Hand-over note: visit to a builder of paper roll conveyors for corrugated board plants

They need a lifting sensor column. It stands beside the conveyor and lowers a sensor head to each roll, measures the diameter, reads the label on top and returns. Operators do this by hand now, and wrong entries stop the corrugator. They build lines to order and would take 40 columns a year. Plants are far apart, so wearing parts must be types that any local dealer stocks.

**Rolls and work**
- Diameters 250 to 1,500 mm, lying on a conveyor level with the floor and travelling along their own axis.
- Diameter within 5 mm. Down to the smallest roll and back up within 20 s.
- Trucks load from the far side of the conveyor. That side stays free, and the cycle must wait while a truck or load stands there.
- With the head up, the largest roll passes everything by at least 20 mm.
- The head carries 3 kg of instruments.

**Safety**
- If the measuring fails, the head may rest on the paper with no more than 60 N, and the descent must stop by itself.
- The head stays up when power fails.
- People walk past: no finger may be drawn into the drive. Someone will lean on the head; allow 250 N downward at its outer corner.

**Site**
- Four M16 floor anchors on a 280 mm square, its middle 900 mm from the conveyor's middle line.
- Height under 2,700 mm, mass under 200 kg.
- Indoors, with paper dust. No oil may drip on the paper.
- The line's cabinet supplies 400 V three-phase through an inverter for their usual 0.37 kW motor, and 24 V DC. Cables come from a floor duct, and their electricians must not be able to mix up connections.

**Cost:** a middle-priced machine; cost matters, but a stopped line costs more.

**Our side:** a general machine shop that saws, turns, mills up to about a metre, grinds long work, cuts and bends sheet, welds and coats, with foundries, gear cutters and moulders nearby.

**Design reasoning**

**What the head has to do**

The largest roll's crown is 1,500 mm above the floor and the smallest roll's is 250 mm. The head therefore travels about 1.33 m and works 900 mm out from the column. Two loads matter. One is the head's own overhang, which acts all the time and spoils the measurement if the guide isn't straight. The other is a person's 250 N on the outer corner. At 40 machines a year, sawn, laser-cut and welded steel with bought drive parts suits the volume; no piece repays a mould or a die.

**One column, and a head that stays over the crown**

A gantry would be stiffer, but its second leg stands where the trucks load. An arm that swings up and down from the column needs no long guide. Yet at 900 mm reach, a swing of ±665 mm draws the head 294 mm off the crown (900 − √(900² − 665²)). So a carriage runs straight up and down the column and carries a level arm.

The column is a 150 mm square tube with a 5 mm wall. The head's overhang puts an estimated 85 N m into its guide, which tilts the column by less than 0.1 mm at the head. A 10 mm wall would add about 49 kg and take the machine from an estimated 160 kg to 209 kg, over the limit.

**A straight guide on a tube that isn't straight**

Rollers on the tube itself would be cheap. But a tube may bow by 1.5 mm over its 2,065 mm, a slope of 0.003 at its ends, which moves the head by more than 2 mm. I use two size 20 profile rails, 120 mm apart, with four flanged blocks in rows 226 mm apart. With a person leaning on the head, each block carries about 650 N ((85 + 211) N m / 0.226 m / 2).

The rails need a flat seat, and the tube is too long for our mills. Seats welded to one wall would bow it by about 1 mm, more than the 0.5 mm that grinding takes off. So the seats go on cold after welding and coating: 8 mm bright bars, bedded in about 1 mm of steel-filled resin, screwed down, then ground together to 7.5 mm. The near rail lies against four dowels, and the far one is set from the carriage.

**Belt, not screw or chain**

A 20 mm screw with 10 mm lead would turn at 1,000 rpm over 1.8 m, about its whirling speed. A chain needs oil, and throws it off right beside the paper. A dry AT10 toothed belt, 32 mm wide with steel cords, runs over two 22-tooth pulleys, 220 mm a turn.

- Needed: 33.5 kg moves, an estimate, so 329 N; with seals and friction 380 N.
- Available: 2.58 N m × 30 × 0.65 = 50 N m at the pulley, or 1,437 N at 35 mm radius.
- Speed: 1,370 rpm / 30 × 220 mm = 167 mm/s. A 40:1 gearbox would miss the 20 s.

The customer's 0.37 kW motor is far stronger than the lift needs, so the inverter limits it to 430 N down and 1,000 N up. The belt is drawn to 900 N. The upper clamp holds 16 teeth at 235 N each, 3,760 N, against at most 900 + 2,156 N at the drive's peak. The lower clamp has only 7 teeth, 1,645 N, against at most 900 + 430 N, or an estimated 1,470 N at the motor's full rated torque. Above that it relies on the torque limit; with two more teeth it would strike the guard over the idler at the foot of the travel.

The gear motor lies level on top. Standing upright, it would reach 2,784 mm. It hangs on the drive shaft, which runs in two UCP205 pillow blocks, and a welded shelf takes only its torque, through rubber buffers. The 4 N m brake gives 120 N m at the pulley, nine times what the load asks.

**Keeping fingers out of the belt**

The return run lies inside the tube, so the belt enters a window near the floor, where anyone can reach it. A milled steel filler saddles the idler and fills the wedge behind both runs, 2.5 mm from the teeth. A sheet guard covers the upper pulley in front, above and behind. Underneath it is open, 2.3 m above the floor, where a raised hand can reach the belt: ISO 13857 asks for at least 2.5 m. So a second filler, welded into the head plate's slot, closes the wedges behind both runs there too, again 2.5 mm from the teeth. The window is milled in a separate 245 mm foot length, which fits our mills and is then butt welded on. The idler's axle goes in from outside.

**Touching the paper gently**

An optical distance sensor would measure without contact, but dust and glossy wrap disturb it. I use a limit switch with a roller lever. It hangs 47 mm below the head and switches at 37 mm. The lift stops within 16 mm and creeps up, and the encoder's count is latched as the switch lets go. One pulse is 0.22 mm.

If the switch fails, the head lands. A rigid arm would then push with the drive's 430 N and the weight of all that moves. Mine hangs on a 16 mm pin and rests on a pad, so it can tip up by 18.5 degrees. Its weight gives an estimated 72 N m about the pin, or 100 N at the crown, which is too much. A gas spring pulling 305 N at 155 mm takes 47 N m of that, which leaves 35 N. The force grows as the arm tips and can pass 60 N at full tip on the largest rolls, so a safety sensor under the arm stops the descent once the head has lifted about 14 mm.

**Arm and hood**

The arm is a 90 × 40 × 3 mm tube. Under a person's 250 N plus its own load it sees about 222 N m at the pad, or 14 N/mm². The hood is 3 mm sheet, bent and welded. It hangs beside the arm, so the load also bends its roof at the hanger's screws: about 92 N/mm² (33.5 N m over 244 mm of sheet), without counting the help of the welded ends. The label reader sits inside, tilted 15 degrees, and looks through a window in the floor. A laser scanner and a photoelectric switch on the roof watch the loading side.

**Cables**

A drag chain with 75 mm bend radius feeds the head. Apart from an earth wire under a screw, the line's cables end in five plugs, each differing from the others in thread, pins or key: M23, M16 and three kinds of M12. Controller and inverter stay in the line's cabinet.

**Order of assembly and service**

The column is welded and coated, then the seats are bedded and ground. Idler, drive shaft and gear motor follow, then rails, belt and carriage. One M8 rod tensions the belt and is reached through an opening in the carriage plate. Arm, gas spring and hood come next, wiring last. Rails, belt, bearings, buffers and switches are catalogue types.

**Check against the brief**

- Rolls of 250 to 1,500 mm: met, as the hood's floor parks at 1,600 mm and can go down to 220 mm before the overtravel switch stops it. On the smallest, about 6 mm is left under the hood after stopping (37 − 14.5 − 16), and about 4 mm if the roll lies 5 mm off centre, which is tight: the 16 mm stop has to be measured before release, and the lift slowed ahead of small rolls if it is longer.
- Diameter within 5 mm: to be tested. The roller touches 58.5 mm beside the crown and the controller corrects for it, but a 250 mm roll lying 5 mm off centre still reads about 2.5 mm wrong.
- 20 s cycle: met by calculation, about 17 s (2 × 1,327 / 167 plus the creep).
- Label reading, and waiting for trucks: to be tested on site. Loading side free: met, as the head ends 59 mm past the conveyor's middle line and nothing stands beyond it.
- 20 mm clearance: met, 53 mm under the parked roller and at least 21 mm at the cable chain.
- 3 kg of instruments: met for the lift, with 400 N of the 1,000 N allowed upward. The set chosen here weighs about 1 kg; another 2 kg adds 20 N to the belt's load and about 17 N to the force on the paper (2 kg × 9.81 × 0.64 m / 0.72 m).
- 60 N on the paper: to be tested. At rest it is 35 to 40 N where the descent stops, but about 57 N with the full 3 kg, and both rest on estimated masses. The impact and the stop are to be tested too.
- Head stays up without power: met, by the spring-applied brake (120 N m against 13 N m).
- Fingers: met, as fillers close the wedges behind both runs at the idler and at the upper pulley to 2.5 mm, too narrow for a fingertip. The hood's front edge has no contact strip; a person under it relies on the arm giving way. The fork that carries the arm can't give way, nor can the carriage, which reaches lower and strikes first close to the column. Either would press with the drive's 430 N and the weight of all that moves. Safety is missed there: before release both need a contact strip underneath that stops the descent. Still to be worked out are its shape round the lower belt clamp, which hangs 108 mm below the carriage, and its wiring, as the head's ten terminals are all taken.
- 250 N on the corner: to be tested. The 92 N/mm² in the roof is well under the yield of S235, but twisting adds to it. Each floor anchor sees under 700 N.
- Anchors and position: met, 18 mm holes on 280 mm, with the hood over a crown 900 mm from their middle.
- Height: met, 2,450 mm. Mass: about 160 kg, to be weighed.
- Supply and plugs: met, 0.37 kW at 400 V.
- Oil: met for drive and guides, as the belt runs dry, and gearbox and guides stand beside the rolls, not over them. The arm's sintered bushes and its gas spring hold a little oil above the largest rolls; whether they stay dry is to be tested. Dust: the blocks have wipers, but rails and belt are uncovered; their life is to be tested.
- Stocked wearing parts: met for rails, belt, bearings and travel switches; the gas spring and the feeler's wide roller are less common and may have to be ordered, which misses the brief. Before release, a spring and a roller lever that dealers stock must replace them; the force on the paper and the feeler's place beside the crown then have to be worked out again. Cost: not costed, so a middle price isn't shown and has to be worked out before release.

The model doesn't yet have the changes due before release: it still lacks the contact strips under the fork and carriage, and still has the less common gas spring and feeler roller.

design.py (build123d, millimetres) builds the pieces and their assembly, and ends with product, the parts list, where each made piece names the folder of its shop programs. Its other words: bodies: what moves as one, the first standing still; joins: how the copies of a body hold; joints: a tree, each at 0 in the pose drawn; stops: copies that meet at the end of a range; loops: pins that close a linkage; couples: gears, screws, belts and cables; cables: drawn only; order: each copy with the way it comes from, and how far; show: about six seconds of the product at work; stands: false if it is held, hung or bolted down; mounted: what a wall, door or bench holds; in_place: wound, tied or threaded where it sits; carries: the load of its use; yearly: how many are made in a year; spec: the ratings, loads, sizes and flows of such a product; drives: what moves each axis; tools: tool points with their payload; unit: two parts of one bought reducer or screw. Part 1 of 4:

FILE: design.py
"""Lifting sensor column for a paper roll conveyor.

The head hangs over the conveyor, and a belt-driven carriage lowers it onto each roll. On the way the reader reads the label through the hood's floor.
The feeler meets the roll's crown and latches the encoder, which gives the diameter, and the head returns by itself. Should the feeler fail or miss,
the hood lands, the arm tips up and its sensor stops the drive.
"""

import math

from build123d import *


# ---------------------------------------------------------------- standard parts
CLEAR = {3: 3.4, 4: 4.5, 5: 5.5, 6: 6.6, 8: 9, 10: 11, 16: 18}  # ISO 273 clearance holes
PITCH = {3: 0.5, 4: 0.7, 5: 0.8, 6: 1, 8: 1.25, 10: 1.5, 16: 2}
CAP_HEAD = {3: (5.5, 2.5), 4: (7, 3), 5: (8.5, 4), 6: (10, 5), 8: (13, 6), 10: (16, 8)}  # ISO 4762: head, key
SUNK_HEAD = {5: 11.2}  # ISO 10642
HEX_HEAD = {8: (13, 5.3), 10: (16, 6.4)}  # ISO 4017: flats, height
CLINCH_BODY = {4: (7.9, 2), 5: (8.7, 2), 6: (11, 4)}  # self-clinching nuts: across, high
CLINCH_HOLE, CLINCH_SHANK = {4: 5.4, 5: 6.4, 6: 8.7}, 0.9
NUT = {6: (10, 5.2), 8: (13, 6.8), 12: (18, 6), 16: (24, 14.8), 18: (24, 4)}  # flats, height; M12 and M18 are thin, pitch 1
PANEL_NUT = {16: (19, 3), 25: (30, 4)}  # pitch 1.5
WASHER = {5: (5.3, 10, 1), 8: (8.4, 16, 1.6), 10: (10.5, 20, 2), 16: (17, 30, 3)}  # ISO 7089: bore, outside, thickness
LEAD_IN = 0.5  # chamfer on bores and pins
END_PLAY = 0.8  # between a pin's clip and its welded, coated fork
STRIP_CORNER = 3  # on the free corners of bent brackets

# ---------------------------------------------------------------- column
COLUMN, COLUMN_CORNER, COLUMN_TOP = 150, 10, 2330
COLUMN_WALL = 5
HALF = COLUMN / 2
CONVEYOR_X = -900  # its middle line runs along y, as do the rolls' axes; so far out, a roll of 1,500 passes the rails and the cable carrier
BASE, BASE_CORNER, ANCHOR_PITCH = 350, 10, 280
BASE_T, BASE_DRAIN, ANCHOR_L = 20, 60, 50
GUSSET_W, GUSSET_H, GUSSET_LAND, GUSSET_T, GUSSET_X, WELD_RELIEF = 95, 110, 18, 10, 50, 10
FOOT_W, FOOT_T = 180, 8
WINDOW_W, WINDOW_Z, WINDOW_R = 64, (80, 250), 6  # the belt turns into the column here
CHEEK_T, CHEEK_Z, CHEEK_KNEE, CHEEK_LAND = 10, 2200, 2255, 10
HEAD_T, HEAD_NOSE, HEAD_SLOT_W, HEAD_SLOT_END = 15, -160, 56, -4
HEAD_TOP = COLUMN_TOP + HEAD_T
HEAD_HALF = HALF + CHEEK_T
JACK_T, JACK_W, JACK_H, JACK_X, JACK_Z = 20, 30, 30, -153, 9

# ---------------------------------------------------------------- guides: size 20 profile rails with flanged blocks
RAIL_L, RAIL_Y, RAIL_MID = 1840, 60, 1235
RAIL_W, RAIL_H, RAIL_WAIST, RAIL_PITCH, RAIL_HOLES = 20, 17.5, 14.6, 60, 31
RAIL_HOLE, RAIL_BORE, RAIL_SINK = 6, 9.5, 8.5
BLOCK_H, BLOCK_GAP, BLOCK_W, BLOCK_BODY, BLOCK_FLANGE = 30, 4.6, 63, 42, 10
BLOCK_L, BLOCK_STEEL, BLOCK_HOLES, BLOCK_ROWS = 77.5, 50.5, (40, 53), 226
SEAT_L, SEAT_W, SEAT_BAR = 1940, 30, 8
# Seats welded to one wall would bow the column by more than a wheel takes off, and it is too long for the mill. They go on cold, after all welding: held
# straight within 0.1 by a jig, bedded in steel-filled resin and screwed down
SEAT_BED = 1  # from 0.25 to 1.75 along the tube, whose own bow and twist it takes up
SEAT_T = SEAT_BAR - 0.5  # both seats are then ground to one plane on the column
SEAT_SCREWS, SEAT_SINK = [end * (1.5 + 2 * k) * RAIL_PITCH for end in (-1, 1) for k in range(8)], 12  # between the rail's screws, sunk under it
SEAT_INNER = -18  # from the rail's middle to the seat's inner edge
RAIL_PIN, RAIL_PIN_L, RAIL_PIN_PITCH, DOWEL_PRESS = 4, 10, 540, 0.03  # the near rail lies against four dowels, and the far one is set from it
RAIL_PIN_OUT = 3.5  # the blocks pass over them
RAIL_PINS = [((k - 1.5) * RAIL_PIN_PITCH, -(RAIL_W + RAIL_PIN) / 2) for k in range(4)]
SEAT_FACE = -HALF - SEAT_BED - SEAT_T
FOOT_TOP = RAIL_MID - SEAT_L / 2
STOP_REACH, STOP_FOOT, STOP_T, STOP_W = 70, 40, 10, 40
STOP_SCREW_AT, STOP_BUFFER = (18, 32), 48
STOP_AT = SEAT_L / 2 - STOP_FOOT  # from the rail's middle to the face that carries a buffer
BUFFER_D, BUFFER_H = 40, 30
RAIL_SCREWS = [(k - (RAIL_HOLES - 1) / 2) * RAIL_PITCH for k in range(RAIL_HOLES)]
STOP_SCREWS = [end * (STOP_AT + u) for end in (1, -1) for u in STOP_SCREW_AT]

# ---------------------------------------------------------------- belt drive: AT10 to ISO 17396; a tooth carries 235 N, the 11 in mesh 2,590
BELT_PITCH, BELT_W, BELT_BACK, BELT_LAND = 10, 32, 1, 1
TOOTH_TIP, TOOTH_ROOT, TOOTH_H = 2.5, 3.66, 2.5  # half widths, depth
PULLEY_TEETH, PULLEY_FACE, PULLEY_W, PULLEY_FLANGE, PULLEY_HUB = 22, 38, 44, 76, 40
PULLEY_R = PULLEY_TEETH * BELT_PITCH / math.tau
BELT_CENTRES, SHAFT_X = 2215, -53
PILLOW_H, PILLOW_L, PILLOW_W, PILLOW_BOLTS, PILLOW_FOOT, PILLOW_TOP, PILLOW_BODY = 36.5, 140, 38, 105, 15, 71, 23  # UCP205
PILLOW_SLOT, PILLOW_SEAT, PILLOW_Y = (18, 13), 52, 55
INSERT_L, INSERT_SHORT, INSERT_W, INSERT_RIM, INSERT_GRUB = 34.1, 14.3, 17, 33.7, 5
GRUB_ANGLES = (-60, 60)
SHAFT_Z = HEAD_TOP + PILLOW_H
IDLER_Z = SHAFT_Z - BELT_CENTRES
SHAFT_D, SHAFT_PLAY, COLLAR_D, SHAFT_END = 25, 0.02, 30, 77
STUB_D, STUB_END, STUB_FLAT, SHAFT_TAP = 10, 91, 0.5, 25
KEY_W, KEY_H, KEY_DEPTH, HUB_KEYWAY = 8, 7, 4, 3.3  # DIN 6885 on a 25 shaft
PULLEY_KEY, GEAR_KEY = 32, 50
INSERT_FACE = PILLOW_Y - INSERT_SHORT  # collar and pulley hub lie between the two inner rings
PULLEY_GRUB_Y = 31
IDLER_BEARING, BEARING_RING = (20, 42, 12), 27  # 6004
AXLE_TAP, SPACER_D, SPACER_BORE = 20, 25, 20.5  # the axle's thick end and the outer spacer lie in the column's walls
IDLER_BORE, IDLER_RELIEF = 26, (38, 1)  # the bore keeps the inner spacer in line for the axle; the relief clears the inner rings
IDLER_FLOAT = 0.8  # a side, for the tube's scatter: the screws clamp only the axle's own stack, and the idler lines up with the belt
END_WASHER = (CLEAR[10], 30, 8)  # thick, as it spans the bore that it clamps
DRAW = 1  # axle and drive shaft end this short of what their end screws clamp
AXLE_HALF = HALF + IDLER_FLOAT
INNER_SPACER, OUTER_SPACER = PULLEY_W - 2 * IDLER_BEARING[2], AXLE_HALF - PULLEY_W / 2
AXLE_COLLAR = (34, 40, 25)  # bore, outside, length
NIP_T, NIP_HALF, NIP_STEP, NIP_TOP, NIP_BOSS, NIP_HOLE = 8, 29, 48, 72, 24, 28  # about the idler's axle; 2.5 short of the teeth of both runs
FILLER_W, FILLER_H, FILLER_R, FILLER_RELIEF = WINDOW_W - 2 * NIP_T, 25, 36.5, 40.5  # 2.5 over the idler's teeth and over its flanges
GUARD_T, GUARD_W, GUARD_SCREWS = 1.5, 64, [(10, side * 20) for side in (-1, 1)]
GUARD_PATH = [(20, GUARD_T / 2), (-8, GUARD_T / 2), (-8, 80), (-98, 80), (-98, 4)]  # x, height over the head plate
PILLOW_HOLES = [(SHAFT_X + dx * PILLOW_BOLTS / 2, side * PILLOW_Y) for side in (-1, 1) for dx in (-1, 1)]

# ---------------------------------------------------------------- gear motor, about its output shaft
GEAR_Y, GEAR_W, GEAR_BODY, GEAR_H, GEAR_TOP, GEAR_FRONT, GEAR_BACK = -175, 120, 106, 82, 58, -45, 120
GEAR_SIDE = [(GEAR_FRONT, -GEAR_H), (90, -GEAR_H), (GEAR_BACK, -78), (GEAR_BACK, 38), (50, GEAR_TOP), (GEAR_FRONT, GEAR_TOP)]
GEAR_ROOM = [(-38, -74), (114, -74), (114, 28), (46, 48), (-38, 48)]
GEAR_FEET = [(x, y) for x in (-25, 75) for y in (-42, 42)]  # M8
GEAR_COVER, GEAR_COVER_Z, GEAR_COVER_SCREWS, OIL_PLUG = (62, 124), -12, (48, 54), (-12, -40)
HOLLOW_D, GEAR_BORE, GEAR_SHOULDER, GEAR_BEARING_W, GEAR_SEAL_W = 40, 62, 36, 12, 7
WHEEL_D, WHEEL_W, WORM_D, WORM_Z, WORM_JOURNAL, WORM_RATIO = 68, 22, 21.6, -45, 12, 12
HELICAL_X, HELICAL_W, HELICAL_D, PINION_D, HELICAL_RATIO = 98, 14, 47, 18.6, 2.5
MOTOR_Z, MOTOR_FLANGE, MOTOR_SHIELD, MOTOR_BODY, MOTOR_D, MOTOR_FINS = -12, 125, 142, 134, 162, 30
MOTOR_X, FINS_X, SHIELD_X, MOTOR_END, COWL_END, COWL_D = 134, 172, 280, 294, 402, 152
STATOR_D, ROTOR_D, STATOR_X, MOTOR_SHAFT, MOTOR_BEARING = 120, 66, (190, 255), 15, (35, 11)
BRAKE_D, BRAKE_L, BRAKE_DISC, FAN_X = 87, 36, (62, 6), 360
MOTOR_BOX, MOTOR_BOX_X, MOTOR_BOX_OUT, MOTOR_LID, MOTOR_ENTRY = 96, 224, 102, 8, (228, -72)
RELEASE_X, RELEASE_D, RELEASE_OUT, RELEASE_KNOB = 324, 8, 135, (16, 22)  # the brake's hand release
MOTOR_NM, MOTOR_RPM, GEAR_EFFICIENCY = 2.58, 1370, 0.65
SHELF_X, SHELF_END, SHELF_T = (-95, 45), -245, 15
# The gear motor hangs on the drive shaft. The shelf takes only its torque, at the two rear feet, each through a rubber buffer above and below.
TORQUE_BUFFER, TORQUE_FITTED = (12.5, 30, 10), 8.5  # bore, outside, free height; height when the screw is down on its sleeve
TORQUE_SLEEVE, TORQUE_WASHER, TORQUE_HOLE = (8.4, 12, SHELF_T + 2 * TORQUE_FITTED), (9, 28, 3), 18  # the hole lets the jack bolts shift the shaft
GEAR_SPACER_D, GEAR_SPACER_BORE, INSERT_END = 32, 25.2, -PILLOW_Y - INSERT_L + INSERT_SHORT  # from the near bearing to the hollow shaft
GEAR_SPACER = INSERT_END - GEAR_Y - GEAR_W / 2
SHELF_TOP = SHAFT_Z - GEAR_H - TORQUE_FITTED
MOUNT_T, RIB_T, RIB_X, RIB_REACH, RIB_LAND = 15, 10, -15, 135, 10
MOUNT_H = SHELF_TOP - SHELF_T - CHEEK_Z
MOUNT_SCREWS = [(x, z) for x in (-52, 22) for z in (CHEEK_Z + 18, CHEEK_Z + 56)]
SHELF_HOLES = [(SHAFT_X + x, GEAR_Y + y) for x, y in GEAR_FEET if x > 0]

# ---------------------------------------------------------------- encoder
COUPLING_D, COUPLING_L, COUPLING_Y, COUPLING_GRUB = 19, 25, 80, 5
ENCODER_D, ENCODER_L, ENCODER_SHAFT, ENCODER_BOLTS, ENCODER_SPIGOT, ENCODER_Y = 38, 35, 6, 30, 20, 114
ENCODER_PORT = (0, ENCODER_D / 2 + 8, ENCODER_L - 10)  # M12 socket
ENCODER_BRACKET_T, ENCODER_BRACKET_W = 2, 46
ENCODER_FOOT_HOLE = 7  # lets the encoder be set on the shaft's axis
ENCODER_PATH = [(-90, HEAD_HALF + 1), (-52, HEAD_HALF + 1), (-52, ENCODER_Y - 1), (23, ENCODER_Y - 1)]  # height from the shaft, y
ENCODER_FEET = [(-76, side * 13) for side in (-1, 1)]

# ---------------------------------------------------------------- carriage, about its middle: up, across
CARRIAGE_Z, CARRIAGE_H, CARRIAGE_W, CARRIAGE_T, CARRIAGE_CORNER = 1750, 370, 200, 15, 4
CARRIAGE_BACK = SEAT_FACE - BLOCK_H
CARRIAGE_FACE = CARRIAGE_BACK - CARRIAGE_T
PORT_W, PORT_H, PORT_R = 56, 26, 5  # the tension nut is reached through the lower one
COUNTERBORE = {5: (9.5, 6), 6: (11, 7)}
BLOCK_PLACES = [(row * BLOCK_ROWS / 2, side * RAIL_Y) for side in (-1, 1) for row in (1, -1)]
BLOCK_SCREWS = [(u + a * BLOCK_HOLES[0] / 2, v + b * BLOCK_HOLES[1] / 2) for u, v in BLOCK_PLACES for a in (-1, 1) for b in (-1, 1)]
ANCHOR_W, ANCHOR_T, ANCHOR_DEEP, ANCHOR_SCREW_YS, ANCHOR_TAP, ANCHOR_SINK = 68, 16, 35, (-26, -12, 12, 26), 9, 7
ANCHOR_AT = (CARRIAGE_H - ANCHOR_T) / 2
ANCHOR_SCREWS = [(-ANCHOR_AT, v) for v in ANCHOR_SCREW_YS]
PORT_AT = CARRIAGE_H / 2 - ANCHOR_T - PORT_H / 2
TENSION_X = SHAFT_X - PULLEY_R  # the bolt lies on the line of the belt's cords, so that it is only pulled
TENSION_L, TENSION_IN = 70, 13  # length, and how far it is locked into its clamp
CLAMP_FACE = TENSION_X + BELT_LAND
CLAMP_W = 55
CLAMP_GROOVE, GROOVE_CORNER, CLAMP_SCREW_Y, CLAMP_SEAT = BELT_W + 1, 5, 21.5, 14  # the screws' heads sit this high over the belt's land
CLAMP_DEPTH = BELT_BACK + BELT_LAND - 0.3  # the clamp squeezes the belt's back
TOOTHED_T, SLOT_DEPTH, SLOT_FLANK, BELT_SPARE = 8, TOOTH_H + 0.1, 30, 2  # the belt's end stands this far past its toothed plate
# The belt is drawn to 900 N, which keeps its return run taut up to the drive's peak. The head hangs on the upper clamp, whose 16 teeth bear 3,770 N:
# it carries 1,220 parked and 2,960 at that peak. It goes on down behind the carriage plate, and is screwed and dowelled to it under the fork.
CLAMP_L, CLAMP_START, CLAMP_TEETH, CLAMP_ROWS = 250, 36.5, 16, (1, 5, 11, 15)  # both clamps start, and their screws stand, midway between two teeth
CLAMP_T, TOOTHED_START = CLAMP_FACE - CARRIAGE_BACK, CLAMP_L - CLAMP_TEETH * BELT_PITCH
TAIL_DOWEL = (19, 0)
TAIL_SCREWS, TAIL_TAP = [(TAIL_DOWEL[0] + a * 9, b * 16) for a in (-1, 1) for b in (-1, 1)], 15
# The lower clamp only draws the belt and pulls the carriage down. Its 7 teeth bear 1,650 N: it carries 1,070 at the downward limit, 1,470 at full rated torque.
LOWER_CLAMP_L, LOWER_CLAMP_T, LOWER_CLAMP_START = 90, 20, -203.5
LOWER_TEETH, LOWER_ROWS, CLAMP_HEAD = 7, (1, 6), 15  # the head stands across the belt's end and takes the tension bolt
LOWER_TOOTHED_START = LOWER_CLAMP_L - LOWER_TEETH * BELT_PITCH
CLAMP_SCREWS, LOWER_CLAMP_SCREWS = [[(start + k * BELT_PITCH, side * CLAMP_SCREW_Y) for k in rows for side in (-1, 1)]
                                    for start, rows in ((TOOTHED_START, CLAMP_ROWS), (LOWER_TOOTHED_START, LOWER_ROWS))]
LIFT = (RAIL_MID - STOP_AT + BUFFER_H - CARRIAGE_Z + CARRIAGE_H / 2, RAIL_MID + STOP_AT - BUFFER_H - CARRIAGE_Z - CARRIAGE_H / 2)

# ---------------------------------------------------------------- fork; heights from the arm pin
FLANGE_H, FLANGE_W, FLANGE_T = 150, 130, 12
FLANGE_FACE = CARRIAGE_FACE - FLANGE_T
FORK_SCREWS = [(a * 60, b * 50) for a in (-1, 1) for b in (-1, 1)]
DOWEL_D, DOWEL_L, DOWEL_OUT, DOWEL_PLAY, FORK_DOWELS = 8, 24, 11, 0.2, [(0, -50), (0, 50)]
PIN_X = FLANGE_FACE - 38
PIN_D, PIN_PLAY, PIN_HEAD, PIN_HEAD_T, PIN_TAIL = 16, 0.04, 38, 4, 5
PIN_SCREW = 13.5  # from the axis: the pin stands still in the fork, and the bushes turn on it
CIRCLIP_GROOVE, CIRCLIP_SLOT, CIRCLIP_T = 15.2, 1.1, 1  # DIN 471 16 x 1
FORK_GAP, FORK_T, FORK_EYE, FORK_TOE = 55, 8, 26, 85
FORK_HALF = FORK_GAP / 2 + FORK_T
REST_TOP, REST_T, REST_END, REST_W = -55, 10, -302, 80
PAD_X, PAD_L, PAD_W = -285, 15, 44  # a steel bar under both of the arm's side walls
TIP_SENSOR_X, TIP_SENSOR, TIP_BOSS, TIP_SCREWS = -256, (22, 44, 16), 12, 32
TIP_GAP = 2.5  # from the sensor's nose up to the pad's top, of the 4 that it sees

# ---------------------------------------------------------------- arm, about its pin; it lies level on its pad
ARM_H, ARM_W, ARM_L, ARM_CORNER = 90, 40, 722, 5
ARM_WALL, ARM_TAIL = 3, 25
SLEEVE_D, SLEEVE_L, SLEEVE_PLAY = 32, 48, 0.2
BUSH_D, BUSH_L, BUSH_FLANGE, BUSH_FLANGE_T = 22, 16, 28, 3  # ISO 2795
ARM_GROMMETS, ARM_PORT = [(-58, 1), (-523, 1), (-624, -1)], 12  # along the arm, top or underside
TIP_UP = math.degrees(math.asin((FLANGE_FACE - PIN_X) / math.hypot(ARM_TAIL, ARM_H / 2)) - math.atan2(ARM_TAIL, ARM_H / 2))
PAD_H = -REST_TOP - ARM_H / 2
LUG_T, LUG_GAP, LUG_R, LUG_PIN = 6, 11, 12, 8
CARRIAGE_EYE, CARRIAGE_LUG_FOOT = (PIN_X + 13, 160), (108, 140)  # x, height over the arm pin
ARM_EYE, ARM_LUG_FOOT = (-478, 68), 56
SPRING_TUBE, SPRING_ROD, SPRING_START, SPRING_BODY, SPRING_NECK, SPRING_EYE, SPRING_EYE_T = 19, 6, 42, 236, 20, 16, 10
SPRING_SHUT = 440  # between its eyes; the lugs stand 448 apart at the arm's top stop and 500 on its pad, which leaves 8 and 20 of the stroke in reserve
SPRING_STUD, SPRING_STUD_L, FITTING_L, FITTING_TAP = 6, 30, 34, 25  # the tube's eye holds its stud by 22, and runs out by up to 14 for pinning
BOX, BOX_DEEP, BOX_LID, BOX_WALL, BOX_CORNER, BOX_AT = 75, 34, 8, 3, 5, (-137, 9)
BOX_POSTS, BOX_FEET, BOX_BOSS = 62, [(a * 20, b * 20) for a in (-1, 1) for b in (-1, 1)], 8
STRIP, STRIP_AT, STRIP_SCREWS, STRIP_POLES, STRIP_PITCH = (50, 14, 13), (-7, 6), 44, 10, 3.5
BOX_GLANDS = [((0, BOX / 2), (0, 1)), ((-16, -BOX / 2), (0, -1))]
BOX_SOCKETS, BOX_PLUG_TURN = (14, -12), 35  # head cable and Ethernet, in the wall toward the column; their plugs point out and up
GASKET_W, GASKET_H, GASKET_GROOVE = 1.5, 2, 1.4  # foam, squeezed 30%
SCREW_SEAL, SOCKET_SEAL, SEAL_FITTED = (3, 7, 1), (16, 20, 1), 0.8  # under the screws in the box's floor, and its sockets' flanges
BOX_PORT, BOX_GROMMET_BORE = (-4, -12), 5  # the bore grips the lead
GLAND_H = 25

# ---------------------------------------------------------------- hood, about the arm pin
HOOD_X, HOOD_Y, HOOD_TOP, HOOD_H, HOOD_RIM, HOOD_CORNER = (-780, -495), (-170, 20), -115, 205, 15, 2
HOOD_T = 3
HOOD_W, HOOD_L, HOOD_BOTTOM = HOOD_Y[1] - HOOD_Y[0], HOOD_X[1] - HOOD_X[0], HOOD_TOP - HOOD_H
HOOD_MID = sum(HOOD_Y) / 2
CROWN_X = CONVEYOR_X - PIN_X
TAB_TOP, TAB_EDGE, TAB_CUT, TAB_SLOT, TAB_SLOT_L, TAB_HOLE = -10, -26, (28, 48), (-120, -36), 24, (-88, -40)
HANGER_T, HANGER_BACK, HANGER_WING = 5, -530, -46
HANGER_PATH = [(-ARM_L - HANGER_T / 2, ARM_H / 2), (-ARM_L - HANGER_T / 2, HOOD_TOP + HANGER_T / 2), (HANGER_BACK, HOOD_TOP + HANGER_T / 2),
               (HANGER_BACK, -ARM_H / 2)]
WEB_L, WEB_T, WEB_H = 80, 3, -ARM_H / 2 - HOOD_TOP - HANGER_T
HOOD_SCREWS = [(-695 + 45 * k, -34) for k in range(4)]
SHELL_PATH = [(HOOD_Y[0] + HOOD_T / 2, HOOD_BOTTOM), (HOOD_Y[0] + HOOD_T / 2, HOOD_TOP - HOOD_T / 2), (HOOD_Y[1], HOOD_TOP - HOOD_T / 2)]
FLOOR_PATH = [(HOOD_Y[0] + HOOD_T, HOOD_BOTTOM + HOOD_T / 2), (HOOD_Y[1] - HOOD_T / 2, HOOD_BOTTOM + HOOD_T / 2), (HOOD_Y[1] - HOOD_T / 2, HOOD_TOP - HOOD_T)]
ROOF_GROMMET = (-560, -85)
BRACKET_T = 3
READER, READER_FEET = (113, 75, 55), [(a * 30, b * 22) for a in (-1, 1) for b in (-1, 1)]
READER_BEHIND, READER_TILT = 60, 15  # it stands behind the crown, in the hood's shade, and is aimed at it through a window in the hood's floor
READER_AT, READER_WINDOW = (CROWN_X + READER_BEHIND, HOOD_MID + READER[2] / 2, -192), (90, 80)
READER_WINDOW_X = READER_AT[0] - (READER_AT[2] - HOOD_BOTTOM) * math.tan(math.radians(READER_TILT))
READER_SIDE, READER_BACK = READER_AT[1] + BRACKET_T / 2, HOOD_X[1] - HOOD_T - BRACKET_T / 2
READER_PATH = [(READER_AT[0] - 40, READER_SIDE), (READER_BACK, READER_SIDE), (READER_BACK, 0)]
READER_BRACKET_W, READER_SCREWS = 90, [(-18, READER_AT[2] + side * 22) for side in (-1, 1)]
READER_PORTS, READER_PLUG_TURN = [(-25, -12), (-25, 12)], 30  # the plugs point up and back
SCANNER, SCANNER_AT, SCANNER_LEAN, SCANNER_HOLES, SCANNER_PORT = (22, 36, 82), (-702, -135, HOOD_TOP + 6), 11, (18, 42), 70
OPTIC, OPTIC_Z = (22, 22, 26), 76  # the scanner's black head, on its front
SCANNER_PATH = [(32, BRACKET_T / 2), (BRACKET_T / 2, BRACKET_T / 2), (BRACKET_T / 2, 58)]  # from the scanner's side, from the roof
SCANNER_BRACKET_W, SCANNER_FEET = 40, [(side * 11, 21) for side in (-1, 1)]
EYE_D, EYE_L, EYE_AT, EYE_H, EYE_NOSE = 18, 60, (-726, -72), 27, 20
# the eye's holder turns on one screw and is clamped through a slot by the other, so that the beam is set level on site
HOLDER_W, HOLDER_SIDE, TILT_SCREWS, TILT_SLOT = 32, 22, (-19, -41), 8.5  # about the eye
HOLDER_PATH = [(-BRACKET_T / 2, -17), (-BRACKET_T / 2, HOLDER_SIDE + BRACKET_T / 2), (-50, HOLDER_SIDE + BRACKET_T / 2)]
EYE_BRACKET_W, EYE_BRACKET_X, EYE_UPRIGHT = 40, sum(TILT_SCREWS) / 2, HOLDER_SIDE + BRACKET_T
EYE_PATH = [(58, BRACKET_T / 2), (EYE_UPRIGHT + BRACKET_T / 2, BRACKET_T / 2), (EYE_UPRIGHT + BRACKET_T / 2, 42)]
EYE_FEET = [(EYE_BRACKET_X + side * 10, 47) for side in (-1, 1)]
HUB_L, HUB_W, HUB_H, HUB_PITCH, HUB_OUTLET, HOOD_HUB_AT = 100, 30, 18, 21, (62, -4, 10.5), (-628, -112)  # M12 distributor
HUB_PORTS, HUB_SCREWS = [((k - 1.5) * HUB_PITCH, 0, HUB_H) for k in range(4)], [(side * 44, side * 9) for side in (-1, 1)]
PLUG_H, PLUG_OUT, PLUG_L, PLUG_IN, PORT_DEEP = 20, 26, 45, 8, 9  # angled and straight plugs; their thread, and its socket
FEELER, FEELER_AT, FEELER_SCREWS = (30, 25, 80), (-610, -244), [(side * 10.5, -v) for side, v in ((-1, 8), (1, 8), (-1, 52), (1, 52))]
FEELER_PIVOT, FEELER_ARM, FEELER_SET, FEELER_ROLLER = -67, 52, 25, 18
FEELER_ROLLER_W = 32  # on the lever's front, so that it reaches out toward the crown of the smallest roll
# The roller hangs 47 under the hood's floor and switches at 37; the lift then stops within 16. At 65 degrees the floor would take the load.
FEELER_TRIP, FEELER_TRAVEL = 20, 70

# ---------------------------------------------------------------- cable carrier 25 x 57, bend radius 75
LINK_PITCH, LINK_H, LINK_IN, LINK_OUT, LINK_PIN, LINK_BAR = 46, 35, 57, 73, 10, (14, 4)
LINKS_FIXED, LINKS_BENT, LINKS_MOVING = 8, 5, 18
LINKS = LINKS_FIXED + LINKS_BENT + LINKS_MOVING
LINK_BEND = 180 / LINKS_BENT
CARRIER_Y, CARRIER_PIN_Z, END_L, END_SCREWS = -207, 1650, 50, [(35, side * 18) for side in (-1, 1)]
HEAD_CABLE, DATA_CABLE, CABLE_LANE, RELIEF_L = 7, 6, 12, 8  # diameters, place across the carrier, length of their clamp
CARRIER_SPAN = LINK_PITCH / math.sin(math.radians(LINK_BEND / 2))
MOVING_X = CARRIAGE_FACE + LINK_H / 2
FIXED_X, FIXED_PIN_Z = MOVING_X + CARRIER_SPAN, CARRIER_PIN_Z - (LINKS_MOVING - LINKS_FIXED) * LINK_PITCH
BAR_Y, BAR_Z, BAR_T, BAR_SCREWS = (-244, -68), (-85, -50), 8, [(-76, -84), (-59, -84)]
FIXED_T, FIXED_H, FIXED_Z = 6, 50, FIXED_PIN_Z + 33
FIXED_PATH = [(-42, -HALF - FIXED_T / 2), (FIXED_X - (LINK_H + FIXED_T) / 2, -HALF - FIXED_T / 2), (FIXED_X - (LINK_H + FIXED_T) / 2, BAR_Y[0])]
FIXED_SCREWS = [(x, FIXED_Z) for x in (-32, -8)]

# ---------------------------------------------------------------- travel switches on the far side
FLAG_T, FLAG_H, FLAG_AT, FLAG_SCREWS, FLAG_TAP = 4, 40, 130, (-11, 11), 8
SWITCH_D, SWITCH_L, SWITCH_Y, SWITCH_NOSE, SWITCH_X, SWITCH_T = 12, 60, 120, -58, -38, 4
SWITCH_GAP, OVERRUN = 2, 20  # to the flag, set by the nuts; from an overtravel switch's edge to the buffer, twice the way to stop
FLAG_X = SWITCH_NOSE - SWITCH_GAP - FLAG_T / 2
FLAG_PATH = [(CARRIAGE_FACE, (CARRIAGE_W + FLAG_T) / 2), (FLAG_X, (CARRIAGE_W + FLAG_T) / 2), (FLAG_X, SWITCH_Y + SWITCH_D)]
UPPER_H, UPPER_OUT, UPPER_SWITCHES = 70, 136, (-17, 17)  # home and upper overtravel
UPPER_Z = CARRIAGE_Z + FLAG_AT + FLAG_H / 2 + LIFT[1] - OVERRUN - UPPER_SWITCHES[1]
LOWER_Z, LOWER_H, LOWER_OUT = 650, 120, 170
LOWER_SWITCHES = (CARRIAGE_Z + FLAG_AT - FLAG_H / 2 + LIFT[0] + OVERRUN - LOWER_Z,)
SWITCH_FEET = [(-10, side * 22) for side in (-1, 1)]
ROLL_EYE, ROLL_EYE_Y, ROLL_EYE_SCREWS, ROLL_EYE_LENS = (22, 18, 62), 156, 50, 9
PLASTIC_TAP = 11  # M4 in the sensors' plastic cases
SWITCH_ZS = [UPPER_Z + z for z in UPPER_SWITCHES] + [LOWER_Z + z for z in LOWER_SWITCHES]

# ---------------------------------------------------------------- cable ways on the column
COLUMN_HUB_Y, COLUMN_HUB_Z = -52, 515
GROMMET_HOLE, GROMMET_BORE = 20, 15
CONDUIT_D, CONDUIT_XS = 18, (-22, -2, 35)  # motor, encoder and head, on the near wall
MOTOR_CABLE, LEAD_D = 10, 8  # the encoder's and the distributors' leads
SADDLE_T, SADDLE_W, SADDLE_ZS, SADDLE_SCREWS = 1.5, 14, (325, 585, 900), (-45, 58)
SADDLE_PATH = [(x, z + SADDLE_T / 2) for x, z in ((-53, 0), (-34, 0), (-34, CONDUIT_D), (47, CONDUIT_D), (47, 0), (65, 0))]
CLIP_D, CLIP_W, CLIP_BAND, CLIP_REACH = 10, 10, 1.5, 7
# on the column's back, each as diameter, y and heights: the upper switches' leads, the motor's conduit, the encoder's lead, the distributor's lead
SWITCH_RUN, TRUNK_RUN = (CLIP_D, 45, (1900, 1350, 800)), (LEAD_D, COLUMN_HUB_Y + HUB_OUTLET[1], (340,))
MOTOR_RUN, ENCODER_RUN = [(d, y, (2200, 1930, 1660, 1390)) for d, y in ((CONDUIT_D, -25), (LEAD_D, 20))]
CLIP_SCREWS = {run: [(HALF, run[1] - math.copysign(run[0] / 2 + CLIP_REACH, run[1]), z) for z in run[2]] for run in (SWITCH_RUN, MOTOR_RUN, ENCODER_RUN, TRUNK_RUN)}
# the machine's wiring ends at a socket plate behind the carrier, where the line's cables are plugged in from below
PANEL_X, PANEL_W, PANEL_Z, PANEL_SCREWS = 6, 100, 1060, [(side * 30, 26) for side in (-1, 1)]
PANEL_PATH = [(-HALF - BRACKET_T / 2, 42), (-HALF - BRACKET_T / 2, -BRACKET_T / 2), (-142, -BRACKET_T / 2)]
PANEL_SOCKETS = [(-28, -106, 25), (4, -100, 16), (32, -98, 16), (32, -125, 16)]  # motor, encoder, head, Ethernet: place on the plate, thread in it
SOCKET_FACE, SOCKET_TAIL, SOCKET_FLANGE, SOCKET_PLAY = 10, 9, (20, 3), 0.2  # M12 to IEC 61076-2-101, fitted from the rear
POWER_THREAD, POWER_FACE, POWER_TAIL, POWER_PLUG, POWER_IN = 23, 22, 35, (28, 65), 10  # M23
FLOOR_ENDS = [(-88, -192, 183), (-84, -221, 186), (-150, -772, 320), (-131, -749, 320)]  # motor, encoder, head, switches: place and heading
ELBOW_L, ELBOW_WALL, ELBOW_LIFT, ELBOW_COLLAR = 35, 3, 7, (4.5, 3)  # the collar's width and height
TIE_W, TIE_T, TIE_BITE, TIES = 7.6, 1.8, 0.5, [(-62, -256, 222), (-178, -390, 242), (-232, -580, 270)]  # place and heading
EARTH_AT = (CONDUIT_XS[1], -HALF, 985)  # masked from the coat
RING_HOLE, RING_B, RING_T, RING_L, RING_TUBE, RING_INNER, RING_BARREL = 5.3, 8.5, 1.7, 20, 4.8, 3.1, 7  # ring terminal 4 mm2, M5
RING_END = RING_L - RING_B / 2

UP, DOWN, FRONT, BACK, NEAR, FAR = (0, 0, 1), (0, 0, -1), (-1, 0, 0), (1, 0, 0), (0, -1, 0), (0, 1, 0)
ON_BASE = (Align.CENTER, Align.CENTER, Align.MIN)
HANGING = (Align.CENTER, Align.CENTER, Align.MAX)


# ================================================================ features that many pieces share
def at(origin, z_dir=UP, x_dir=None):
    return Location(Plane(origin=origin, x_dir=x_dir, z_dir=z_dir))


def bore(points, way, d, depth):
    """Plain holes that start at points on the face which looks along way."""
    with Locations(*[at(p, way) for p in points]):
        Cylinder(d / 2, depth, align=HANGING, mode=Mode.SUBTRACT)


def lead_in(points, way, d):
    with Locations(*[at(p, way) for p in points]):
        Cone(d / 2, d / 2 + LEAD_IN, LEAD_IN, align=HANGING, mode=Mode.SUBTRACT)


def tapped(points, way, d, depth):
    """Blind threads; the core drill goes three pitches deeper and ends in its point."""
    core, deep = d - PITCH[d], depth + 3 * PITCH[d]
    bore(points, way, d, depth)
    bore(points, way, core, deep)
    with Locations(*[at(p, way) * Pos(0, 0, -deep) for p in points]):
        Cone(0, core / 2, 0.3 * core, align=HANGING, mode=Mode.SUBTRACT)


def on(z, points):
    return [(x, y, z) for x, y in points]


def rod(plane, d, start, end, mode=Mode.ADD):
    """A round length along the plane's normal."""
    with Locations(plane.offset(start)):
        Cylinder(d / 2, end - start, align=ON_BASE, mode=mode)


def slab(x, y, z, mode=Mode.ADD):
    """A box between two values on each axis."""
    with Locations((sum(x) / 2, sum(y) / 2, sum(z) / 2)):
        Box(abs(x[1] - x[0]), abs(y[1] - y[0]), abs(z[1] - z[0]), mode=mode)


def outline(points):
    """A polygon, taken anticlockwise."""
    corners = [Vector(p) for p in points]
    turn = sum(a.cross(b).Z for a, b in zip(corners, corners[1:] + corners[:1]))
    Polygon(*(corners if turn > 0 else corners[::-1]), align=None)


def folded(path, t):
    """The section of a strip with square bends, from its middle line; the inner radius is one thickness."""
    corners = [Vector(p) for p in path]
    ways = [(b - a).normalized() for a, b in zip(corners, corners[1:])]
    normals = [Vector(-w.Y, w.X) * t / 2 for w in ways]
    shifts = [normals[0], *(a + b for a, b in zip(normals, normals[1:])), normals[-1]]
    with BuildSketch() as section:
        outline([p + s for p, s in zip(corners, shifts)] + [p - s for p, s in zip(corners, shifts)][::-1])
        for p, s, a, b in zip(corners[1:], shifts[1:], ways, ways[1:]):
            inward = s if a.cross(b).Z > 0 else -s
            fillet(section.vertices().sort_by_distance(p + inward)[0], t)
            fillet(section.vertices().sort_by_distance(p - inward)[0], 2 * t)
    return section.sketch


def bent_strip(plane, path, t, width):
    """A folded strip, as wide on each side of the plane, with its free corners rounded."""
    corners = [plane.from_local_coords((*p, side * width / 2)) for p in (path[0], path[-1]) for side in (-1, 1)]
    with BuildPart() as strip:
        with BuildSketch(plane):
            add(folded(path, t))
        extrude(amount=width / 2, both=True)
        fillet([min(strip.edges(), key=lambda edge: (edge.center() - p).length) for p in corners], STRIP_CORNER)
    return strip.part


ALONG_X, ALONG_Y = Plane.YZ, Plane.ZX
MOTOR_AXIS = Plane(origin=(0, 0, MOTOR_Z), x_dir=FAR, z_dir=BACK)
WORM_AXIS = Plane(origin=(0, 0, WORM_Z), x_dir=FAR, z_dir=BACK)

# tapped holes in the column's walls: places, the way the wall looks, thread
COLUMN_HOLES = [
    ([(-HALF, side * RAIL_Y, RAIL_MID + u) for side in (-1, 1) for u in SEAT_SCREWS], FRONT, 5),
    ([(x, -HALF, z) for x, z in FIXED_SCREWS] + [(PANEL_X + x, -HALF, PANEL_Z + z) for x, z in PANEL_SCREWS] + [EARTH_AT], NEAR, 5),
    ([(x, -HALF, z) for z in SADDLE_ZS for x in SADDLE_SCREWS], NEAR, 4),
    ([(x, HALF, z0 + z) for z0 in (UPPER_Z, LOWER_Z) for x, z in SWITCH_FEET], FAR, 5),
    ([(HALF, COLUMN_HUB_Y + v, COLUMN_HUB_Z - u) for u, v in HUB_SCREWS] + [p for row in CLIP_SCREWS.values() for p in row], BACK, 4),
]
ARM_BOX_HOLES = [(BOX_AT[0] + u, -ARM_W / 2, BOX_AT[1] + v) for u, v in BOX_FEET]
ARM_PORT_AT = (BOX_AT[0] + BOX_PORT[0], -ARM_W / 2, BOX_AT[1] + BOX_PORT[1])
SCANNER_SIDE = SCANNER_AT[1] + SCANNER[1] / 2
SCANNER_SCREWS = [(-h * math.sin(math.radians(SCANNER_LEAN)), SCANNER_AT[2] - HOOD_TOP + h * math.cos(math.radians(SCANNER_LEAN))) for h in SCANNER_HOLES]
ROOF_NUTS = (
    [(SCANNER_AT[0] + u, SCANNER_SIDE + v) for u, v in SCANNER_FEET]
    + [(EYE_AT[0] + u, EYE_AT[1] + v) for u, v in EYE_FEET]
    + [(HOOD_HUB_AT[0] - v, HOOD_HUB_AT[1] + u) for u, v in HUB_SCREWS]
)
FEELER_NUTS = [(FEELER_AT[0] + u, HOOD_Y[0] + HOOD_T, FEELER_AT[1] + v) for u, v in FEELER_SCREWS]


# ================================================================ column weldment
def column_tube(start, end):
    with BuildPart() as tube:
        with BuildSketch(Plane.XY.offset(start)):
            RectangleRounded(COLUMN, COLUMN, COLUMN_CORNER)
            RectangleRounded(COLUMN - 2 * COLUMN_WALL, COLUMN - 2 * COLUMN_WALL, COLUMN_CORNER - COLUMN_WALL, mode=Mode.SUBTRACT)
        extrude(amount=end - start)
    return tube.part


def make_column():
    with BuildPart() as column:
        add(column_tube(FOOT_TOP, COLUMN_TOP))
        for points, way, d in COLUMN_HOLES:
            bore(points, way, d, COLUMN_WALL)
    return column.part


def make_column_foot():
    # the length with the window is milled apart and butt welded on, as the whole tube is too long for the mill
    with BuildPart() as foot:
        add(column_tube(BASE_T, FOOT_TOP))
        with BuildSketch(Plane.YZ.offset(-HALF)):
            with Locations((0, sum(WINDOW_Z) / 2)):
                RectangleRounded(WINDOW_W, WINDOW_Z[1] - WINDOW_Z[0], WINDOW_R)
        extrude(amount=COLUMN_WALL, mode=Mode.SUBTRACT)
        bore([(SHAFT_X, -HALF, IDLER_Z)], NEAR, SPACER_D, COLUMN)
        for side in (-1, 1):
            lead_in([(SHAFT_X, side * HALF, IDLER_Z)], (0, side, 0), SPACER_D)
    return foot.part


def make_base_plate():
    with BuildPart() as plate:
        with BuildSketch():
            RectangleRounded(BASE, BASE, BASE_CORNER)
            Circle(BASE_DRAIN / 2, mode=Mode.SUBTRACT)
        extrude(amount=BASE_T)
        with GridLocations(ANCHOR_PITCH, ANCHOR_PITCH, 2, 2):  # M16 anchors
            Hole(CLEAR[16] / 2)
    return plate.part


def make_foot_gusset():
    with BuildPart() as gusset:
        with BuildSketch():
            outline([(WELD_RELIEF, 0), (GUSSET_W, 0), (GUSSET_W, GUSSET_LAND), (GUSSET_LAND, GUSSET_H), (0, GUSSET_H), (0, WELD_RELIEF)])
        extrude(amount=GUSSET_T)
    return gusset.part


def make_foot_plate():
    """Doubles the front wall round the belt's window."""
    with BuildPart() as plate:
        with BuildSketch():
            Rectangle(FOOT_TOP - BASE_T, FOOT_W, align=(Align.MIN, Align.CENTER))
            with Locations((WINDOW_Z[0] - BASE_T, 0)):
                RectangleRounded(FOOT_TOP, WINDOW_W, WINDOW_R, align=(Align.MIN, Align.CENTER), mode=Mode.SUBTRACT)
        extrude(amount=FOOT_T)
    return plate.part


def make_rail_seat():
    """About the rail's middle; the stop brackets sit on its ends."""
    with BuildPart() as seat:
        slab((-SEAT_L / 2, SEAT_L / 2), (SEAT_INNER, SEAT_INNER + SEAT_W), (0, SEAT_T))
        bore([(u, 0, SEAT_T) for u in RAIL_SCREWS], UP, 5, SEAT_T)
        bore([(u, 0, SEAT_T) for u in STOP_SCREWS], UP, 6, SEAT_T)
        with Locations(*[(u, 0, SEAT_T) for u in SEAT_SCREWS]):
            CounterSinkHole(CLEAR[5] / 2, SEAT_SINK / 2, counter_sink_angle=90)
    return seat.part


def make_datum_rail_seat():
    blank = make_rail_seat()
    with BuildPart() as seat:
        add(blank)
        bore(on(SEAT_T, RAIL_PINS), UP, RAIL_PIN - DOWEL_PRESS, SEAT_T)
        lead_in(on(SEAT_T, RAIL_PINS), UP, RAIL_PIN)
    return seat.part


MOTOR_CHEEK_TAPS = [(x, z - CHEEK_Z) for x, z in MOUNT_SCREWS]
ENCODER_CHEEK_TAPS = [(SHAFT_X + v, SHAFT_Z + u - CHEEK_Z) for u, v in ENCODER_FEET]


def cheek(taps, d):
    height = COLUMN_TOP - CHEEK_Z
    with BuildPart() as plate:
        with BuildSketch():
            outline([(-HALF, 0), (HALF, 0), (HALF, height), (HEAD_NOSE, height), (HEAD_NOSE, height - CHEEK_LAND), (-HALF, CHEEK_KNEE - CHEEK_Z)])
        extrude(amount=CHEEK_T)
        bore(on(CHEEK_T, taps), UP, d, CHEEK_T)
    return plate.part


def make_motor_cheek():
    return cheek(MOTOR_CHEEK_TAPS, 8)


def make_encoder_cheek():
    return cheek(ENCODER_CHEEK_TAPS, 5)


def make_head_plate():
    with BuildPart() as plate:
        with BuildSketch() as fork:
            with Locations((HEAD_NOSE, 0)):
                Rectangle(HALF - HEAD_NOSE, 2 * HEAD_HALF, align=(Align.MIN, Align.CENTER))
                Rectangle(HEAD_SLOT_END - HEAD_NOSE, HEAD_SLOT_W, align=(Align.MIN, Align.CENTER), mode=Mode.SUBTRACT)
            fillet(fork.vertices().group_by(Axis.X)[1], HEAD_T / 2)
        extrude(amount=HEAD_T)
        bore(on(HEAD_T, PILLOW_HOLES), UP, 10, HEAD_T)
        bore(on(HEAD_T, GUARD_SCREWS), UP, 5, HEAD_T)
    return plate.part


def make_jack_block():
    with BuildPart() as block:
        Box(JACK_T, JACK_W, JACK_H, align=(Align.MIN, Align.CENTER, Align.MIN))
        bore([(0, 0, JACK_Z)], FRONT, 8, JACK_T)
    return block.part


STOP_HOLES = [(u, 0, STOP_T) for u in STOP_SCREW_AT]


def make_stop_bracket():
    """A length of angle: x runs away from the carriage, z away from the column."""
    with BuildPart() as bracket:
        with BuildSketch(Plane.XZ):
            outline([(0, 0), (STOP_FOOT, 0), (STOP_FOOT, STOP_T), (STOP_T, STOP_T), (STOP_T, STOP_REACH), (0, STOP_REACH)])
        extrude(amount=STOP_W / 2, both=True)
        bore(STOP_HOLES, UP, CLEAR[6], STOP_T)
        bore([(0, 0, STOP_BUFFER)], FRONT, 8, STOP_T)
    return bracket.part

# ================================================================ motor bracket
MOUNT_HOLES = [(x, z - CHEEK_Z) for x, z in MOUNT_SCREWS]


def make_motor_mount():
    with BuildPart() as plate:
        slab((-HALF, SHELF_X[1]), (0, MOUNT_H), (0, MOUNT_T))
        bore(on(MOUNT_T, MOUNT_HOLES), UP, CLEAR[8], MOUNT_T)
    return plate.part


def make_motor_shelf():
    with BuildPart() as shelf:
        slab(SHELF_X, (SHELF_END, -HEAD_HALF), (0, SHELF_T))
        fillet(shelf.edges().filter_by(Axis.Z).group_by(Axis.Y)[0], BASE_CORNER)
        bore(on(SHELF_T, SHELF_HOLES), UP, TORQUE_HOLE, SHELF_T)
    return shelf.part


def make_motor_rib():
    with BuildPart() as rib:
        with BuildSketch():
            outline([(0, 0), (RIB_LAND, 0), (RIB_REACH, MOUNT_H - RIB_LAND), (RIB_REACH, MOUNT_H), (WELD_RELIEF, MOUNT_H), (0, MOUNT_H - WELD_RELIEF)])
        extrude(amount=RIB_T)
    return rib.part


# ================================================================ shafts; z is the product's y
SHAFT_START = GEAR_Y - GEAR_W / 2 + DRAW
KEYS = [(0, PULLEY_KEY), (GEAR_Y, GEAR_KEY)]


def make_drive_shaft():
    with BuildPart() as shaft:
        rod(Plane.XY, SHAFT_D - SHAFT_PLAY, SHAFT_START, SHAFT_END)
        rod(Plane.XY, STUB_D - SHAFT_PLAY, SHAFT_END, STUB_END)
        rims = shaft.edges().filter_by(GeomType.CIRCLE).group_by(Axis.Z)
        chamfer([rims[0][0], rims[1].sort_by(SortBy.RADIUS)[-1], rims[2][0]], 2 * LEAD_IN)
        rod(Plane.XY, COLLAR_D, -INSERT_FACE, -PULLEY_W / 2)
        with BuildSketch(Plane.YZ.offset(SHAFT_D / 2 - KEY_DEPTH)):
            for middle, length in KEYS:
                with Locations((0, middle)):
                    SlotOverall(length, KEY_W, rotation=90)
        extrude(amount=KEY_DEPTH, mode=Mode.SUBTRACT)
        slab((STUB_D / 2 - STUB_FLAT, STUB_D), (-STUB_D, STUB_D), (COUPLING_Y, STUB_END), Mode.SUBTRACT)  # for the coupling's set screw
        tapped([(0, 0, SHAFT_START)], DOWN, 10, SHAFT_TAP)
    return shaft.part


def make_idler_axle():
    """It goes in from the near side up to its shoulder; the outer spacer follows from the far side, and both from outside the column."""
    with BuildPart() as axle:
        rod(Plane.XY, SPACER_D - SHAFT_PLAY, -AXLE_HALF, -PULLEY_W / 2)
        rod(Plane.XY, IDLER_BEARING[0] - SHAFT_PLAY, -PULLEY_W / 2, AXLE_HALF - DRAW)
        rims = axle.edges().filter_by(GeomType.CIRCLE).group_by(Axis.Z)
        chamfer([rims[0][0], rims[2][0]], 2 * LEAD_IN)
        chamfer(axle.edges().filter_by(GeomType.CIRCLE).filter_by_position(Axis.Z, -PULLEY_W / 2, 0).sort_by(SortBy.RADIUS)[-1], LEAD_IN)
        tapped([(0, 0, AXLE_HALF - DRAW)], UP, 10, AXLE_TAP)
        tapped([(0, 0, -AXLE_HALF)], DOWN, 10, AXLE_TAP)
    return axle.part


def make_end_washer():
    return make_ring(*END_WASHER)


def make_nip_guard():
    """One is welded into each side of the window; they cover the idler's sides and carry the filler."""
    face, inside, sill = -HALF - SHAFT_X, COLUMN_WALL - HALF - SHAFT_X, WINDOW_Z[0] + WINDOW_R - IDLER_Z
    with BuildPart() as guard:
        with BuildSketch() as shape:
            outline([(-NIP_HALF, sill), (inside, sill), (NIP_HALF, -NIP_BOSS), (NIP_HALF, NIP_TOP), (face, NIP_TOP), (face, NIP_STEP), (-NIP_HALF, NIP_STEP)])
            fillet(shape.vertices().group_by(Axis.X)[0].sort_by(Axis.Y)[0], STRIP_CORNER)
            Circle(NIP_HOLE / 2, mode=Mode.SUBTRACT)
        extrude(amount=NIP_T)
    return guard.part


def nip_filler(width):
    """It saddles a pulley and fills the wedge behind each run of the belt, so that no finger is drawn in, down or up."""
    with BuildPart() as filler:
        slab((-NIP_HALF, NIP_HALF), (NIP_STEP - FILLER_H, NIP_STEP), (-width / 2, width / 2))
        Cylinder(FILLER_R, width, mode=Mode.SUBTRACT)
        for way in (UP, DOWN):
            bore([Vector(way) * width / 2], way, 2 * FILLER_RELIEF, (width - BELT_W) / 2)
    return filler.part


def make_nip_filler():
    return nip_filler(FILLER_W)


def make_upper_nip_filler():
    """It lies upside down under the drive pulley, and is welded to both sides of the head plate's slot."""
    return nip_filler(HEAD_SLOT_W)


def make_axle_collar():
    """It stands round the end washer and screw at each end of the idler's axle."""
    return make_ring(*AXLE_COLLAR)


def sleeve(outside, inside, length):
    with BuildPart() as tube:
        Cylinder(outside / 2, length)
        Hole(inside / 2)
        chamfer(tube.edges().filter_by(GeomType.CIRCLE), LEAD_IN)
    return tube.part


def make_inner_spacer():
    return sleeve(SPACER_D, SPACER_BORE, INNER_SPACER)


def make_outer_spacer():
    return sleeve(SPACER_D - SHAFT_PLAY, IDLER_BEARING[0], OUTER_SPACER)


def make_gearbox_spacer():
    return sleeve(GEAR_SPACER_D, GEAR_SPACER_BORE, GEAR_SPACER)


def make_arm_sleeve():
    return sleeve(SLEEVE_D - SLEEVE_PLAY, BUSH_D, SLEEVE_L)


PIN_GROOVE = 2 * FORK_HALF + END_PLAY
PIN_L = PIN_GROOVE + PIN_TAIL


def make_arm_pin():
    with BuildPart() as pin:
        rod(Plane.XY, PIN_HEAD, -PIN_HEAD_T, 0)
        rod(Plane.XY, PIN_D - PIN_PLAY, 0, PIN_L)
        rims = pin.edges().filter_by(GeomType.CIRCLE).sort_by(Axis.Z)
        chamfer([rims[0], rims[-1]], 2 * LEAD_IN)
        rod(Plane.XY, PIN_HEAD, PIN_GROOVE, PIN_GROOVE + CIRCLIP_SLOT, Mode.SUBTRACT)
        rod(Plane.XY, CIRCLIP_GROOVE, PIN_GROOVE, PIN_GROOVE + CIRCLIP_SLOT)
        bore([(PIN_SCREW, 0, -PIN_HEAD_T)], DOWN, CLEAR[4], PIN_HEAD_T)
    return pin.part


# ================================================================ carriage; x is up, z looks along the arm
FLAG_TAPS = [(FLAG_AT + u, CARRIAGE_W / 2, CARRIAGE_T / 2) for u in FLAG_SCREWS]
TAIL_HOLES, TAIL_DOWEL_AT = [(CLAMP_START + u, v) for u, v in TAIL_SCREWS], (CLAMP_START + TAIL_DOWEL[0], TAIL_DOWEL[1])
CARRIAGE_SINKS, CARRIAGE_DOWELS = BLOCK_SCREWS + TAIL_HOLES, [*FORK_DOWELS, TAIL_DOWEL_AT]


def make_carriage_plate():
    with BuildPart() as plate:
        with BuildSketch():
            RectangleRounded(CARRIAGE_H, CARRIAGE_W, CARRIAGE_CORNER)
            with GridLocations(2 * PORT_AT, 1, 2, 1):
                RectangleRounded(PORT_H, PORT_W, PORT_R, mode=Mode.SUBTRACT)
        extrude(amount=CARRIAGE_T)
        with Locations(*on(CARRIAGE_T, CARRIAGE_SINKS)):
            CounterBoreHole(CLEAR[6] / 2, COUNTERBORE[6][0] / 2, COUNTERBORE[6][1])
        bore(on(CARRIAGE_T, FORK_SCREWS), UP, 10, CARRIAGE_T)
        bore(on(CARRIAGE_T, CARRIAGE_DOWELS), UP, DOWEL_D - DOWEL_PRESS, CARRIAGE_T)
        lead_in(on(CARRIAGE_T, CARRIAGE_DOWELS), UP, DOWEL_D)
        bore(on(CARRIAGE_T, BAR_SCREWS), UP, 6, CARRIAGE_T)
        tapped(on(0, ANCHOR_SCREWS), DOWN, 6, ANCHOR_TAP)
        tapped(FLAG_TAPS, FAR, 4, FLAG_TAP)
    return plate.part


ANCHOR_AXIS = TENSION_X - CARRIAGE_BACK
ANCHOR_HOLES = [(0, v, -ANCHOR_DEEP) for v in ANCHOR_SCREW_YS]


def make_belt_anchor():
    with BuildPart() as anchor:
        Box(ANCHOR_T, ANCHOR_W, ANCHOR_DEEP, align=HANGING)
        bore(ANCHOR_HOLES, DOWN, CLEAR[6], ANCHOR_DEEP)
        bore(ANCHOR_HOLES, DOWN, COUNTERBORE[6][0], ANCHOR_SINK)
        bore([(ANCHOR_T / 2, 0, -ANCHOR_AXIS)], BACK, CLEAR[8], ANCHOR_T)
    return anchor.part


def clamp_body(length, height, teeth_start, screws):
    """The belt's land lies on z = 0, and its back in the groove."""
    with BuildPart() as body:
        slab((0, length), (-CLAMP_W / 2, CLAMP_W / 2), (0, height))
        with BuildSketch():
            with Locations((teeth_start - GROOVE_CORNER, 0)):
                RectangleRounded(length, CLAMP_GROOVE, GROOVE_CORNER, align=(Align.MIN, Align.CENTER))
        extrude(amount=CLAMP_DEPTH, mode=Mode.SUBTRACT)
        with Locations(*on(height, screws)):
            CounterBoreHole(CLEAR[5] / 2, COUNTERBORE[5][0] / 2, height - CLAMP_SEAT)
    return body.part


def make_belt_clamp():
    """Its top lies against the carriage plate's back."""
    with BuildPart() as clamp:
        add(clamp_body(CLAMP_L, CLAMP_T, TOOTHED_START, CLAMP_SCREWS))
        tapped(on(CLAMP_T, TAIL_SCREWS), UP, 6, TAIL_TAP)
        bore(on(CLAMP_T, [TAIL_DOWEL]), UP, DOWEL_D + DOWEL_PLAY, CLAMP_T)
        lead_in(on(CLAMP_T, [TAIL_DOWEL]), UP, DOWEL_D + DOWEL_PLAY)
    return clamp.part


def make_lower_belt_clamp():
    """The belt's cords lie on the axis of its thread."""
    with BuildPart() as clamp:
        add(clamp_body(LOWER_CLAMP_L, LOWER_CLAMP_T, LOWER_TOOTHED_START, LOWER_CLAMP_SCREWS))
        slab((0, CLAMP_HEAD), (-CLAMP_W / 2, CLAMP_W / 2), (-TOOTHED_T, 0))
        tapped([(0, 0, BELT_LAND)], FRONT, 8, CLAMP_HEAD)
    return clamp.part


def toothed_plate(start, teeth, screws):
    """It lies under its clamp, with a slot for each of the belt's teeth."""
    with BuildPart() as plate:
        slab((start, start + teeth * BELT_PITCH), (-CLAMP_W / 2, CLAMP_W / 2), (-TOOTHED_T, 0))
        with BuildSketch(Plane.XY.offset(-SLOT_DEPTH)):
            with Locations((start + teeth * BELT_PITCH / 2, 0)), GridLocations(BELT_PITCH, 1, teeth, 1):
                SlotCenterToCenter(BELT_W, 2 * TOOTH_TIP, rotation=90)
        extrude(amount=SLOT_DEPTH, taper=-SLOT_FLANK, mode=Mode.SUBTRACT)
        bore(on(0, screws), UP, 5, TOOTHED_T)
    return plate.part


def make_toothed_plate():
    return toothed_plate(TOOTHED_START, CLAMP_TEETH, CLAMP_SCREWS)


def make_lower_toothed_plate():
    return toothed_plate(LOWER_TOOTHED_START, LOWER_TEETH, LOWER_CLAMP_SCREWS)
